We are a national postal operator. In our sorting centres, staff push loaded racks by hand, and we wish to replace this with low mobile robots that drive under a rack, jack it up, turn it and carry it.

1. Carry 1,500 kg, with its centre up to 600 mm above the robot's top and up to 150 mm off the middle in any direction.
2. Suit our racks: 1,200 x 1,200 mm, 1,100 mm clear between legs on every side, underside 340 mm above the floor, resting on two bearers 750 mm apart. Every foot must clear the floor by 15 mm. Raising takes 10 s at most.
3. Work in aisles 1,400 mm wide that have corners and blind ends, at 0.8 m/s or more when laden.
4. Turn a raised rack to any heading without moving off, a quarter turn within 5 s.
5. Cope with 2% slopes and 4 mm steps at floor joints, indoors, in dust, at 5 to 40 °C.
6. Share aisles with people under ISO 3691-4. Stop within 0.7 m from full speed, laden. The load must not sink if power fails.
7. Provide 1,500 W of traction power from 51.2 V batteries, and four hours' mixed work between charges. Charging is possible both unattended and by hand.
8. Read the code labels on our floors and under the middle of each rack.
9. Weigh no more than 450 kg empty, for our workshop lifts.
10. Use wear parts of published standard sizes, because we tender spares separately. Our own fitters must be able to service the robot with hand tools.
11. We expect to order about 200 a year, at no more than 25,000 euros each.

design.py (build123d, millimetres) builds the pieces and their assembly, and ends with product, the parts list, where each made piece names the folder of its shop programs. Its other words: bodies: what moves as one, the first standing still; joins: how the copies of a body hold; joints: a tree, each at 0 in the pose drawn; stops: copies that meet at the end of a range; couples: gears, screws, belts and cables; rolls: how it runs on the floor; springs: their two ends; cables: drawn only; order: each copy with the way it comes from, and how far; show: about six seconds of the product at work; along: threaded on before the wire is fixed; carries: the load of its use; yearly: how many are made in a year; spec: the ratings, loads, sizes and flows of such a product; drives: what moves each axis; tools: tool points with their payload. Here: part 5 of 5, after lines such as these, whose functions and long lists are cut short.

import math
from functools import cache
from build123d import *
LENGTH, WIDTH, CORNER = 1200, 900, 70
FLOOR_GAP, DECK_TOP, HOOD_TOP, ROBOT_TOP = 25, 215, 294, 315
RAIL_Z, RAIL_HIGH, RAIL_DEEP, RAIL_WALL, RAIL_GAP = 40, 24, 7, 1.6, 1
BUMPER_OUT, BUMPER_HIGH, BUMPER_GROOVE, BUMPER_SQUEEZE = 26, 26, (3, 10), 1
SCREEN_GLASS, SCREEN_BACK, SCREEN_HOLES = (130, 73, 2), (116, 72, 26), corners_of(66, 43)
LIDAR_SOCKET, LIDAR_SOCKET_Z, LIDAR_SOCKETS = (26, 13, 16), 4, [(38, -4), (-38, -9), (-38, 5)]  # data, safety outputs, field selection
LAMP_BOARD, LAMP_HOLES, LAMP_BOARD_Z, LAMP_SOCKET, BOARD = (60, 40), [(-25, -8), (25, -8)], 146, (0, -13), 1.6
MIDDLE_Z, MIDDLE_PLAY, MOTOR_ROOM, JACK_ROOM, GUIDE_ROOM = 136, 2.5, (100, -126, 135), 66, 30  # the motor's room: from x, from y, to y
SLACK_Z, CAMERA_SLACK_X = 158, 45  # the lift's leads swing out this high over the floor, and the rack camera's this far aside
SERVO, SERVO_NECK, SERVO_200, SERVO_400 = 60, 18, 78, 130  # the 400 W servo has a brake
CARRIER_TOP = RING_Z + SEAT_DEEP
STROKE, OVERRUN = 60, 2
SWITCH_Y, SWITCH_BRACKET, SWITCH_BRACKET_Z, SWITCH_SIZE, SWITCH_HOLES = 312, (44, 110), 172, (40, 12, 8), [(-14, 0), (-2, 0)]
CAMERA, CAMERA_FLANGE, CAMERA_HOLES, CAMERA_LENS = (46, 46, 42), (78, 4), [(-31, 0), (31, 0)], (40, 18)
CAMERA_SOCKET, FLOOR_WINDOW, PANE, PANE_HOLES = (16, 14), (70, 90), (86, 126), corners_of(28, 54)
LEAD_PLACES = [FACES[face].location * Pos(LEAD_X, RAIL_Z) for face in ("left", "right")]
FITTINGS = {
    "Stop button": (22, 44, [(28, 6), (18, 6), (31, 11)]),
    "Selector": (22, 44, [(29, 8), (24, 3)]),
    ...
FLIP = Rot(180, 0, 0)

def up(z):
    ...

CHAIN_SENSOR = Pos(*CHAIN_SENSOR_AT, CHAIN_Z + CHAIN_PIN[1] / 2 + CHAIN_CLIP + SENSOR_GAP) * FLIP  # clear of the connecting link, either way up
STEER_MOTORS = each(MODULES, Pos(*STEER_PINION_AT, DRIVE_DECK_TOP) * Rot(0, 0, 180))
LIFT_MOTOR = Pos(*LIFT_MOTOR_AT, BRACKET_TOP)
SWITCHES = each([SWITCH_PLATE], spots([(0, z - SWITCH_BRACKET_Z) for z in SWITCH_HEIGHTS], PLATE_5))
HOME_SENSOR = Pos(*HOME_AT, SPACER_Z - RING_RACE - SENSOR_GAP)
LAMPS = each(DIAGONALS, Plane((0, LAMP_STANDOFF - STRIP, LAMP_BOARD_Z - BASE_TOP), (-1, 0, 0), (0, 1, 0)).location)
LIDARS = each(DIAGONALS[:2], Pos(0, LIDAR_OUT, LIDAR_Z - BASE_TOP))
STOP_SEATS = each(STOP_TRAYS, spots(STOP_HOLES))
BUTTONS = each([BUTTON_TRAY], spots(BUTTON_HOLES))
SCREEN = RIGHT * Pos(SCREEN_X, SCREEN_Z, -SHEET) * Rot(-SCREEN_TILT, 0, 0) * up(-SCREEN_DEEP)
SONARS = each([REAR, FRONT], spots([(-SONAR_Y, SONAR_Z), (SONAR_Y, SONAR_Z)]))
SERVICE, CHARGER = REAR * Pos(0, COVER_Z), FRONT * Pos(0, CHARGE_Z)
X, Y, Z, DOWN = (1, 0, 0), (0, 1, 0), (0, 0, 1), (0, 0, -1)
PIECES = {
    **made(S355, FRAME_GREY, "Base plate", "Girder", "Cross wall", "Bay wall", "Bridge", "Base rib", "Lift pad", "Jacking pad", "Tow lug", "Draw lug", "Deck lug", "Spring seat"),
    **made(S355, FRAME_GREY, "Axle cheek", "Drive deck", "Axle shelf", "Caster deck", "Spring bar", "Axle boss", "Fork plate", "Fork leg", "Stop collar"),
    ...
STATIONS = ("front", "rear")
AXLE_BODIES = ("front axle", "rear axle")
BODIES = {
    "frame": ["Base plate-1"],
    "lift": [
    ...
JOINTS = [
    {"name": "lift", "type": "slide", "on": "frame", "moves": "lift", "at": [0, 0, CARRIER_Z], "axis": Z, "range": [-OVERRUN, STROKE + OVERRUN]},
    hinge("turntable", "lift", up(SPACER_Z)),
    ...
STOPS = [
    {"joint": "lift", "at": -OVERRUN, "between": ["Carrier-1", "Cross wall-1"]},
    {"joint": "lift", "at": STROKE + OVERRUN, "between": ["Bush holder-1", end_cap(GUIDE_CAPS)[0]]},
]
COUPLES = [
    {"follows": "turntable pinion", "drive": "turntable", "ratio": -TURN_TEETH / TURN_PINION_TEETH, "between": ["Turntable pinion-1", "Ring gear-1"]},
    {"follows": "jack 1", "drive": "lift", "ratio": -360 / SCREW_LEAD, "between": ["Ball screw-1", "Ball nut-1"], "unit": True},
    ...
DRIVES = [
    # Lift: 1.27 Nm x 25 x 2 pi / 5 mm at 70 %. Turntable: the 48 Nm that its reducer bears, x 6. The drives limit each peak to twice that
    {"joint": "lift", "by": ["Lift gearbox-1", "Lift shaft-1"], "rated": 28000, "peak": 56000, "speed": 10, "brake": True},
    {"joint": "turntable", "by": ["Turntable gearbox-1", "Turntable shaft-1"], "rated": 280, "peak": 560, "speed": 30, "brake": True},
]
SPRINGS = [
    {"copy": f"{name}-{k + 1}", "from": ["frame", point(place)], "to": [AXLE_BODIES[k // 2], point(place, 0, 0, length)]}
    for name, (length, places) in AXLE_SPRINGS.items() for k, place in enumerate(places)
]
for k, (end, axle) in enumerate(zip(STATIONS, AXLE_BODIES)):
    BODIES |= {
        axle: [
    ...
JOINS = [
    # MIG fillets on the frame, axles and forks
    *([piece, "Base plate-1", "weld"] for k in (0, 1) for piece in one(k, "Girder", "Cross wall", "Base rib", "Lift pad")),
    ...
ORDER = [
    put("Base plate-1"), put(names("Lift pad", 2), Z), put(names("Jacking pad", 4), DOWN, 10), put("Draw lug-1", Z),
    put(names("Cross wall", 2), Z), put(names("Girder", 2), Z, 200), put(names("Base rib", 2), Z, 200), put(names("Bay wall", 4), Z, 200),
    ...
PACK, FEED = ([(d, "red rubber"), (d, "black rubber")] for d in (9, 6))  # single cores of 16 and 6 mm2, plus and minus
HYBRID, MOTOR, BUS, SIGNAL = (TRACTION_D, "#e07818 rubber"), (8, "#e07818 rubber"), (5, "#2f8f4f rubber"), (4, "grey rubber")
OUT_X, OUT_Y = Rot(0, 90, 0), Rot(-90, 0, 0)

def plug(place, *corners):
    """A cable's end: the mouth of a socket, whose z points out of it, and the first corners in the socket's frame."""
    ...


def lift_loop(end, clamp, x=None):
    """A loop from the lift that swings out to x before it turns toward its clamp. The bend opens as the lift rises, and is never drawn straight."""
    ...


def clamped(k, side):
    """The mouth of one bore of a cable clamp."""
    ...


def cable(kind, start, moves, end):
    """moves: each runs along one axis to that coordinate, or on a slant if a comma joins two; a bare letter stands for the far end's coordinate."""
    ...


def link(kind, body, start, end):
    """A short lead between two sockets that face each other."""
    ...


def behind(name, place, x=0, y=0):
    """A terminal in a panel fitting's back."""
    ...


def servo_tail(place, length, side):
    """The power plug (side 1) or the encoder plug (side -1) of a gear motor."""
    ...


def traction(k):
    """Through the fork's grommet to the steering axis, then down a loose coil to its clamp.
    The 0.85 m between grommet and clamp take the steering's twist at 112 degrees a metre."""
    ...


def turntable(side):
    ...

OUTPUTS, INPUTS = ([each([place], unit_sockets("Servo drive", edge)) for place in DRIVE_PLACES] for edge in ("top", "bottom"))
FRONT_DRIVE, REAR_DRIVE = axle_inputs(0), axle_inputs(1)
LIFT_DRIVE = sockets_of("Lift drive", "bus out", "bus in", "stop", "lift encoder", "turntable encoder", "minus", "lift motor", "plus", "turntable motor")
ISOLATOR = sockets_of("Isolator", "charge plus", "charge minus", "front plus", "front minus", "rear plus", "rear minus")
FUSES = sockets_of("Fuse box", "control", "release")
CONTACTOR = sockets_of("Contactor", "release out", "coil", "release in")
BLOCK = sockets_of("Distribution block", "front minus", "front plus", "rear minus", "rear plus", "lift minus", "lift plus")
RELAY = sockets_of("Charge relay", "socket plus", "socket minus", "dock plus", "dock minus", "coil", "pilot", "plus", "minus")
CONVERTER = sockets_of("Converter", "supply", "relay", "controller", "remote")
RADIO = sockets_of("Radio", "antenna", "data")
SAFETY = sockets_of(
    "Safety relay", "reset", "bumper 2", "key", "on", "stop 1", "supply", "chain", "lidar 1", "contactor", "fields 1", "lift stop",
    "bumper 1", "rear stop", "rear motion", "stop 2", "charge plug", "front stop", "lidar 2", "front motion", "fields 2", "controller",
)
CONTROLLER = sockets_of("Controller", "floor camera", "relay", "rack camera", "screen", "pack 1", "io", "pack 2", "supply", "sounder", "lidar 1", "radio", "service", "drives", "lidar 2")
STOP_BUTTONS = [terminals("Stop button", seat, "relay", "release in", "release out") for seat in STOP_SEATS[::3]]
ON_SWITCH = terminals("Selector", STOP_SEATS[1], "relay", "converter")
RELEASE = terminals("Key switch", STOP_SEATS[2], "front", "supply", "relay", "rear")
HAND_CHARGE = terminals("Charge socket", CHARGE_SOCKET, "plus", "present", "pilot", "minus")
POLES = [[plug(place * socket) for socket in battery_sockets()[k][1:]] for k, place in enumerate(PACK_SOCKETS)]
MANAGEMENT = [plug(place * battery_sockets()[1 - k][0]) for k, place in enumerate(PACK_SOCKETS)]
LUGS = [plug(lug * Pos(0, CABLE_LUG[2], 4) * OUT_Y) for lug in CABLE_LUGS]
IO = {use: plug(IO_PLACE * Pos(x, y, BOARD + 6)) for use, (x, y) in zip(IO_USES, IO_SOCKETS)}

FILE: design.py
LAMP_PLUGS = [plug(lamp * Pos(*LAMP_SOCKET, BOARD + 6), (0, 0, 16)) for lamp in LAMPS]
LIDAR_DATA, LIDAR_OSSD, LIDAR_FIELDS = ([plug(lidar * Pos(x, y, LIDAR_SOCKET_Z) * FLIP) for lidar in LIDARS] for x, y in LIDAR_SOCKETS)
BUMPER_LEADS = [plug(place * up(RAIL_WALL + BUMPER_GROOVE[0]) * FLIP) for place in LEAD_PLACES]
SWITCH_LEADS = [plug(switch * Pos(-SWITCH_SIZE[0] / 2, 0, SWITCH_SIZE[2] / 2) * OUT_X * FLIP) for switch in SWITCHES]
HOME_LEAD = lift_loop(plug(HOME_SENSOR * up(-FITTINGS["Home sensor"][1]) * FLIP, (0, 0, 20), (0, 16, 20)), clamped(1, 1))
RACK_CAMERA_PLUG = lift_loop(plug(Pos(0, CAMERA[1] / 2, CARRIER_TOP + 18) * OUT_Y, (0, 0, 25), (0, 55, 25), (7, 61, 42)), clamped(1, -1), CAMERA_SLACK_X)
FLOOR_CAMERA_PLUG = plug(Pos(CAMERA_SOCKET[0] / 2, 0, MIDDLE_Z + CAMERA_SOCKET[1] - 5) * OUT_X)
SCREEN_PLUG = plug(SCREEN * Pos(SCREEN_BACK[0] / 2, 15, -SCREEN_BACK[2] / 2) * OUT_X)

# Supply rails; every power run is a red and a black single core, or a pair of bus links
#   51.2 V battery rail, 50 Ah: two packs in parallel, each behind its own 60 A fuse, through its blind-mate socket and 16 mm2 (85 A) to the two-pole isolator.
#   51.2 V drive rail, 50 A and 100 A peak, on copper links of 48 mm2: isolator, 100 A fuse, contactor, distribution block.
#     From there each drive (26 A, and 62 A for seconds) has a 40 A fuse and 6 mm2 (47 A).
#   58 V charge rail, 25 A, on 6 mm2: dock contacts and charge socket, each through its half of the charge relay, then a 40 A fuse, to the packs' side
#     of the isolator. With that off, no charger feeds anything but the packs. The contacts are dead until the IO board closes their relay,
#     and the socket until the hand charger's pilot closes its own, so that it wakes flat packs.
#   51.2 V brake release, 1 A, all in series: 3 A fuse, an NC mirror contact of the contactor, the third NC contact of each stop button, the key switch,
#     the release input of each wheel's drive. The brakes are free only after the robot has stopped, and while the key is held; either button sets them.
#   24 V control rail, 6 A: 10 A fuse, converter, safety relay and controller; from there each unit is fed through its own data cable.
#     Selector-1 is the on/off switch: it asks for a stop, and the converter goes off 3 s later.
# Motors
#   Servo drive-1: front traction (750 W, 20 A, 50 A peak; power, brake and encoder in one hybrid cable) and front steering (200 W, 6 A, 12 A peak; power and encoder cable).
#   Servo drive-2: rear traction and rear steering, likewise.
#   Lift drive-1: lift and turntable (400 W, 11 A, 22 A peak; each a power cable with the brake's cores, and an encoder cable).
# Stop circuit: the OSSD pair of each lidar, both stop buttons, both bumper strips, the chain sensor, the key switch, Selector-1 and the charge socket's
#   plug-present switch go straight to the safety relay. Nothing drives while a charging plug is in.
#   Every stop is SS1 (IEC 61800-5-2). The relay's stop lead to each drive asks for a ramp: the wheels at 0.85 m/s2 (1.1 s and 0.52 m from full speed),
#   the turntable at its rated 280 Nm (0.6 s); the energy goes to the packs, or to the choppers if they are full. After 1.3 s, or as soon as
#   a wheel lags its ramp, the delayed outputs drop STO and the contactor, and the brakes close. So they close at rest; each docking tests their torque.
#   Only a loss of power stops on the brakes: 121 Nm at the turntable's reducer, which bears 144 then.
#   Fields: each motion lead brings a wheel's safe speed and steering angle, from which the relay sets both lidars' fields by their field leads.
#     Up to 0.94 m/s: 0.9 m in the direction of travel, one of eight; turning on the spot: 0.3 m round the swept circle.
#     Up to 0.3 m/s, lengthwise or sideways: 0.25 m ahead and as wide as the bumper, so that rack legs pass beside it.
#     Up to 0.05 m/s forward, for the last 0.3 m to the dock: the dock's outline is cut out of that field, and the robot stops within 9 mm.
#   The robot sounds and starts again by itself 2 s after a field has cleared (ISO 3691-4). All other stops latch until Push button-1 resets them,
#   which it does whether a field is clear or not. The controller only reads the relay's state.
# Controller: the data of two lidars, two cameras, screen, service socket and radio by Ethernet; the sounder; the drives, the IO board and both packs' management by CAN.
# IO board: inputs for four sonars, two limit switches, the home sensor and five buttons; outputs for the buttons' lights,
#   four corner lamps and the charge relay.
CABLES = [
    # Packs and drives
    cable(PACK[0], POLES[0][0], "y-20 x245,y10 y60 y85,z185 y x", ISOLATOR["front plus"]),
    cable(PACK[1], POLES[0][1], "y-15 x255,y15 y,z185 x", ISOLATOR["front minus"]),
    cable(PACK[0], POLES[1][0], "y140 y160,z190 y x", ISOLATOR["rear plus"]),
    cable(PACK[1], POLES[1][1], "y190 x-240,y220 y250 y275,z185 y375 x-175 x-155,z200 x,y", ISOLATOR["rear minus"]),
    cable(FEED[1], BLOCK["front minus"], "z x-155 x-135,y375 x160 x175 x230 x220,y-365 x285 x300,y-380 x", FRONT_DRIVE["minus"]),
    cable(FEED[0], BLOCK["front plus"], "z190 x65 x85,y375 x240 x220,y-355 x275 y-415 x y-380 y-365,z", FRONT_DRIVE["plus"]),
    cable(FEED[1], BLOCK["rear minus"], "z200 y440 x y390 y370,z", REAR_DRIVE["minus"]),
    cable(FEED[0], BLOCK["rear plus"], "z y440 x", REAR_DRIVE["plus"]),
    cable(FEED[1], BLOCK["lift minus"], "z195 x z150 y,z140", LIFT_DRIVE["minus"]),
    cable(FEED[0], BLOCK["lift plus"], "z185 x,y", LIFT_DRIVE["plus"]),
    # Charging
    cable(FEED[0], LUGS[0], "z190 y350 x540 x520,y370 x305 y430 x,z175 y", RELAY["dock plus"]),
    cable(FEED[1], LUGS[1], "z180 y345 x535 x505,y375 x318 x298,z167 x265,y424 x,y", RELAY["dock minus"]),
    cable(FEED[0], HAND_CHARGE["plus"], "y x290 z175 x", RELAY["socket plus"]),
    cable(FEED[1], HAND_CHARGE["minus"], "y385 z175 x335 x315,y x", RELAY["socket minus"]),
    cable(SIGNAL, HAND_CHARGE["pilot"], "y390 x350 z200 x z175 y,z160", RELAY["pilot"]),
    cable(FEED[0], RELAY["plus"], "z170 x", ISOLATOR["charge plus"]),
    cable(FEED[1], RELAY["minus"], "z170 x,y", ISOLATOR["charge minus"]),
    # Motors
    *(traction(k) for k in (0, 1)),
    *(link(kind, AXLE_BODIES[k], servo_tail(STEER_MOTORS[k], SERVO_200, side), OUTPUTS[k][n]) for k in (0, 1) for kind, side, n in ((MOTOR, 1, 1), (BUS, -1, 2))),
    cable(MOTOR, plug(servo_tail(LIFT_MOTOR, SERVO_400, 1)), "y140 y150,z150 y205 x20 y310 y330,z170 y375 x-245 x-265,z190 x z150 y,z135", LIFT_DRIVE["lift motor"]),
    cable(BUS, plug(servo_tail(LIFT_MOTOR, SERVO_400, -1)), "y200 x5 y250 y265,z165 y370 x-260 x-270,z160 x-355 x-385,y x", LIFT_DRIVE["lift encoder"]),
    cable(MOTOR, turntable(1), "x-195 y305,z170 x-260 y x", LIFT_DRIVE["turntable motor"]),
    cable(BUS, turntable(-1), "x-135 x-150,z165 x-180 y15 x-220 y300 x-265 y370 x-350 x-365,y x", LIFT_DRIVE["turntable encoder"]),
    # 24 V
    cable(BUS, FUSES["control"], "z185 y350 x-200 y-195 x-265 y-370 x-295 x-315,y x", CONVERTER["supply"]),
    cable(BUS, CONVERTER["relay"], "z155 x-315 x-300,y-375 x110 x120,y x", SAFETY["supply"]),
    cable(BUS, CONVERTER["controller"], "z150 x-295 z205 x-265 x-250,y-375 x z150 y,z140", CONTROLLER["supply"]),
    cable(SIGNAL, ON_SWITCH["converter"], "y-370 x-445 y-405 z195 x z155 y,z135", CONVERTER["remote"]),
    # Brake release
    cable(SIGNAL, FUSES["release"], "z185 x", CONTACTOR["release in"]),
    cable(SIGNAL, CONTACTOR["release out"], "z160 y415,z180 z205 x y365 z", STOP_BUTTONS[1]["release in"]),
    cable(SIGNAL, STOP_BUTTONS[1]["release out"], "y370 z40 y415 x-580 z205 y-355 x-535 x-520,y-370 x z", STOP_BUTTONS[0]["release in"]),
    cable(SIGNAL, STOP_BUTTONS[0]["release out"], "y-370 z130 x-325 y-430 z205 x,y-370 z", RELEASE["supply"]),
    cable(SIGNAL, RELEASE["front"], "y-370 z205 x375 x400,z x", FRONT_DRIVE["release"]),
    cable(SIGNAL, RELEASE["rear"], "y-370 x-255 y-50 x-225 y285 y300,z y380 y390,z185 y415 x y375 y365,z", REAR_DRIVE["release"]),
    # Stop circuit
    cable(BUS, LIDAR_OSSD[0], "z150 x-315 x-280,y x100 x115,z160 x", SAFETY["lidar 1"]),
    cable(BUS, LIDAR_OSSD[1], "z150 x y385 y370,z165 y60 x230,y45 y-305 y-325,z185 y z155 x,z140", SAFETY["lidar 2"]),
    cable(BUS, LIDAR_FIELDS[0], "z130 x-450 y-370 z170 x110 x125,y x", SAFETY["fields 1"]),
    cable(BUS, LIDAR_FIELDS[1], "z120 y380 x590 z195 y-370 x435 z150 x300 x285,y x", SAFETY["fields 2"]),
    cable(BUS, SAFETY["front motion"], "z150 x285 x310,y-375 x365 x380,z140 x z", FRONT_DRIVE["motion"]),
    cable(BUS, SAFETY["rear motion"], "z x180 x150,y-350 x-200 y280 x-265 y375 x-350 z130 x z", REAR_DRIVE["motion"]),
    cable(BUS, SAFETY["front stop"], "z140 y-420,z160 z205 x y-390 y-365,z", FRONT_DRIVE["stop"]),
    cable(BUS, SAFETY["rear stop"], "z195 x180 x155,y-375 x-515 y-65 x-590 y375 x-470 x-450,z x", REAR_DRIVE["stop"]),
    cable(BUS, SAFETY["lift stop"], "z185 x155 y-350 x200 y285 x180,y305 y370 x15 x-5,z205 x-415 x,z155 y,z140", LIFT_DRIVE["stop"]),
    cable(SIGNAL, STOP_BUTTONS[0]["relay"], "y-370 z205 y-410 x-345 x-325,z185 x,y", SAFETY["stop 1"]),
    cable(SIGNAL, STOP_BUTTONS[1]["relay"], "y370 x265,z185 y-40 x220 y-305 x235,y-320 y-410 x,z150 y,z135", SAFETY["stop 2"]),
    cable(SIGNAL, BUMPER_LEADS[0], "y420 z165 y350 x200 y-315 x160 y-375 x z140 y,z130", SAFETY["bumper 1"]),
    cable(SIGNAL, BUMPER_LEADS[1], "y-435 y-425,z35 y z140 x", SAFETY["bumper 2"]),
    cable(SIGNAL, behind("Chain sensor", CHAIN_SENSOR), "z180 x-40 z145 y-345 x125 z175 y-385 x,y", SAFETY["chain"]),
    cable(SIGNAL, RELEASE["relay"], "y-370 z130 x-280 z160 x75 x105,y x", SAFETY["key"]),
    cable(SIGNAL, ON_SWITCH["relay"], "y-370 z140 y-405 x-290 z185 y-375 x z140 y,z130", SAFETY["on"]),
    cable(SIGNAL, HAND_CHARGE["present"], "y375 z150 x180 z180 y305 x200,y285 y-310 x175,y-335 y-375 x z140 y,z130", SAFETY["charge plug"]),
    cable(SIGNAL, behind("Push button", BUTTONS[0], 0, 3), "y-375 x80 y,z140 x", SAFETY["reset"]),
    cable(SIGNAL, CONTACTOR["coil"], "z170 x25,y385 x70,y195 y175,z150 y-350 x z185 y", SAFETY["contactor"]),
    cable(BUS, SAFETY["controller"], "z150 y-440 x y", CONTROLLER["relay"]),
    # Controller
    cable(BUS, CONTROLLER["drives"], "z175 x y-370 y-360,z", FRONT_DRIVE["bus in"]),
    cable(BUS, FRONT_DRIVE["bus out"], "y-415 z40 x-550 y-360 x-590 z185 y380 x,z", REAR_DRIVE["bus in"]),
    cable(BUS, REAR_DRIVE["bus out"], "y360 x-395,y370 y395 x,y", LIFT_DRIVE["bus in"]),
    cable(BUS, IO["controller"], "y-425 z40 x z150 y", CONTROLLER["io"]),
    cable(BUS, RADIO["data"], "z205 x515 y60 x565 y-370 x z170 y,z140", CONTROLLER["radio"]),
    cable(BUS, SCREEN_PLUG, "x120 y-370 z200 x z165 y,z150", CONTROLLER["screen"]),
    cable(BUS, FLOOR_CAMERA_PLUG, "x100 y-315 x180 x200,z165 x250 y x,z150", CONTROLLER["floor camera"]),
    cable(BUS, RACK_CAMERA_PLUG, "x-145 y180 x150 x170,z170 x220 y-360 x275 y x", CONTROLLER["rack camera"]),
    cable(BUS, LIDAR_DATA[0], "z40 y-420 x z150 y", CONTROLLER["lidar 1"]),
    cable(BUS, LIDAR_DATA[1], "z150 y320 z205 y x", CONTROLLER["lidar 2"]),
    cable(BUS, behind("Service socket", SERVICE), "x-545 z190 y-45 x-515,y-75 y-375 x230 x240,y x265 x295,z160 x", CONTROLLER["service"]),
    cable(SIGNAL, behind("Sounder", STOP_SEATS[4]), "y370 z135 x255,z165 y50,z160 x225 y-320 y-345,z185 y-370 z140 x343 x370,y x", CONTROLLER["sounder"]),
    cable(SIGNAL, MANAGEMENT[0], "y-250 y-270,z185 y x360 z145 x,z135", CONTROLLER["pack 1"]),
    cable(SIGNAL, MANAGEMENT[1], "y-50 z165 y-380 z207 y-415 x y-405,z140 y,z130", CONTROLLER["pack 2"]),
    cable(SIGNAL, behind("Antenna", STOP_SEATS[5]), "y370 x445 y,z135 x,z120", RADIO["antenna"]),
    # IO board
    cable(SIGNAL, behind("Push button", BUTTONS[0], 0, -3), "y-375 x-125 y-345 x y-410 z", IO["button 1"]),
    cable(SIGNAL, behind("Push button", BUTTONS[1]), "y-380 x x-160,z160 x-135 y-410 z x", IO["button 2"]),
    cable(SIGNAL, behind("Push button", BUTTONS[2]), "y-380 x-130 y-415 z x", IO["button 3"]),
    cable(SIGNAL, behind("Push button", BUTTONS[3]), "y-380 z200 x z160 y-410 z", IO["button 4"]),
    cable(SIGNAL, behind("Push button", BUTTONS[4]), "y-380 z205 x z165 y-410 z", IO["button 5"]),
    cable(SIGNAL, behind("Sonar", SONARS[0]), "x-545 z200 x-585 y-410 z115 x z", IO["sonar 1"]),
    cable(SIGNAL, behind("Sonar", SONARS[1]), "x-515 z185 y-380 x-505,y y-415 x-100 z125 x z", IO["sonar 2"]),
    cable(SIGNAL, behind("Sonar", SONARS[2]), "x545 z190 x515,y-375 x435 z125 x-70 y-410 x-145 z x", IO["sonar 3"]),
    cable(SIGNAL, behind("Sonar", SONARS[3]), "x545 z200 x585 y-410 z115 x105 z65 y-440 x y-410 y-400,z", IO["sonar 4"]),
    cable(SIGNAL, SWITCH_LEADS[0], "y355 z145 x-50 y-350 x-20 z175 y-410 x-50 z x", IO["limit switch 1"]),
    cable(SIGNAL, SWITCH_LEADS[1], "y355 z210 x200,z200 z150 y-310 x135,z165 y-375 x y-410 z", IO["limit switch 2"]),
    cable(SIGNAL, HOME_LEAD, "x-135 x-155,z170 x-200 y-320 x y-365 y-380,z155 y-430 z125 y-410 y-400,z", IO["home sensor"]),
    cable(SIGNAL, LAMP_PLUGS[0], "z y-430 x", IO["lamp 1"]),
    cable(SIGNAL, LAMP_PLUGS[1], "z100 y360 x585 z205 y-410 x475 z125 x100 z40 x-170 x-190,z x", IO["lamp 2"]),
    cable(SIGNAL, LAMP_PLUGS[2], "z40 y-430 x-15 x-30,z55 x y-410 y-400,z", IO["lamp 3"]),
    cable(SIGNAL, LAMP_PLUGS[3], "z100 x-590 z170 y-360 x-550 y-435 z x", IO["lamp 4"]),
    cable(SIGNAL, RELAY["coil"], "z160 y370,z175 z200 x20,z190 x0,y350 x-200 y-190 x-240 y-215 y-240,z165 y-415 x,z", IO["charge relay"]),
]

PAYLOAD = 1500
product = {
    "name": "Rotary jacking mobile robot, 1.5 t",
    "yearly": 200,
    "pieces": PIECES,
    "bodies": BODIES,
    "joins": JOINS,
    "joints": JOINTS,
    "stops": STOPS,
    "couples": COUPLES,
    "springs": SPRINGS,
    "drives": DRIVES,
    "tools": [{"on": "Top plate-1", "at": [0, 0, ROBOT_TOP], "payload_kg": PAYLOAD}],
    "rolls": {"along": X, "wheels": [[f"{end} wheel", f"Tyre-{k + 1}"] for k, end in enumerate(STATIONS)] + [[f"{STATIONS[k // 2]} caster wheel {k % 2 + 1}", f"Caster wheel-{k + 1}"] for k in range(4)]},
    "cables": CABLES,
    "order": ORDER,
    "show": [
        {"move": {"roll": 400}, "seconds": 1.2},
        {"move": {"lift": STROKE}, "light": True, "seconds": 1.2},
        {"move": {"turntable": 90, "front steering": 90, "rear steering": 90}, "seconds": 1.4},
        {"move": {"turntable": 180, "front steering": 0, "rear steering": 0}, "seconds": 1.4},
        {"move": {"roll": 0}, "seconds": 1.2},
        {"move": {"lift": 0}, "seconds": 1},
    ],
    "carries": [{"on": ["Top plate-1"], "newtons": round(PAYLOAD * 9.81)}],
    "spec": {"size": [LENGTH + 2 * BUMPER_OUT, WIDTH + 2 * BUMPER_OUT, ROBOT_TOP], "grams": 340000, "volts": 51.2, "watts": 1500},
}
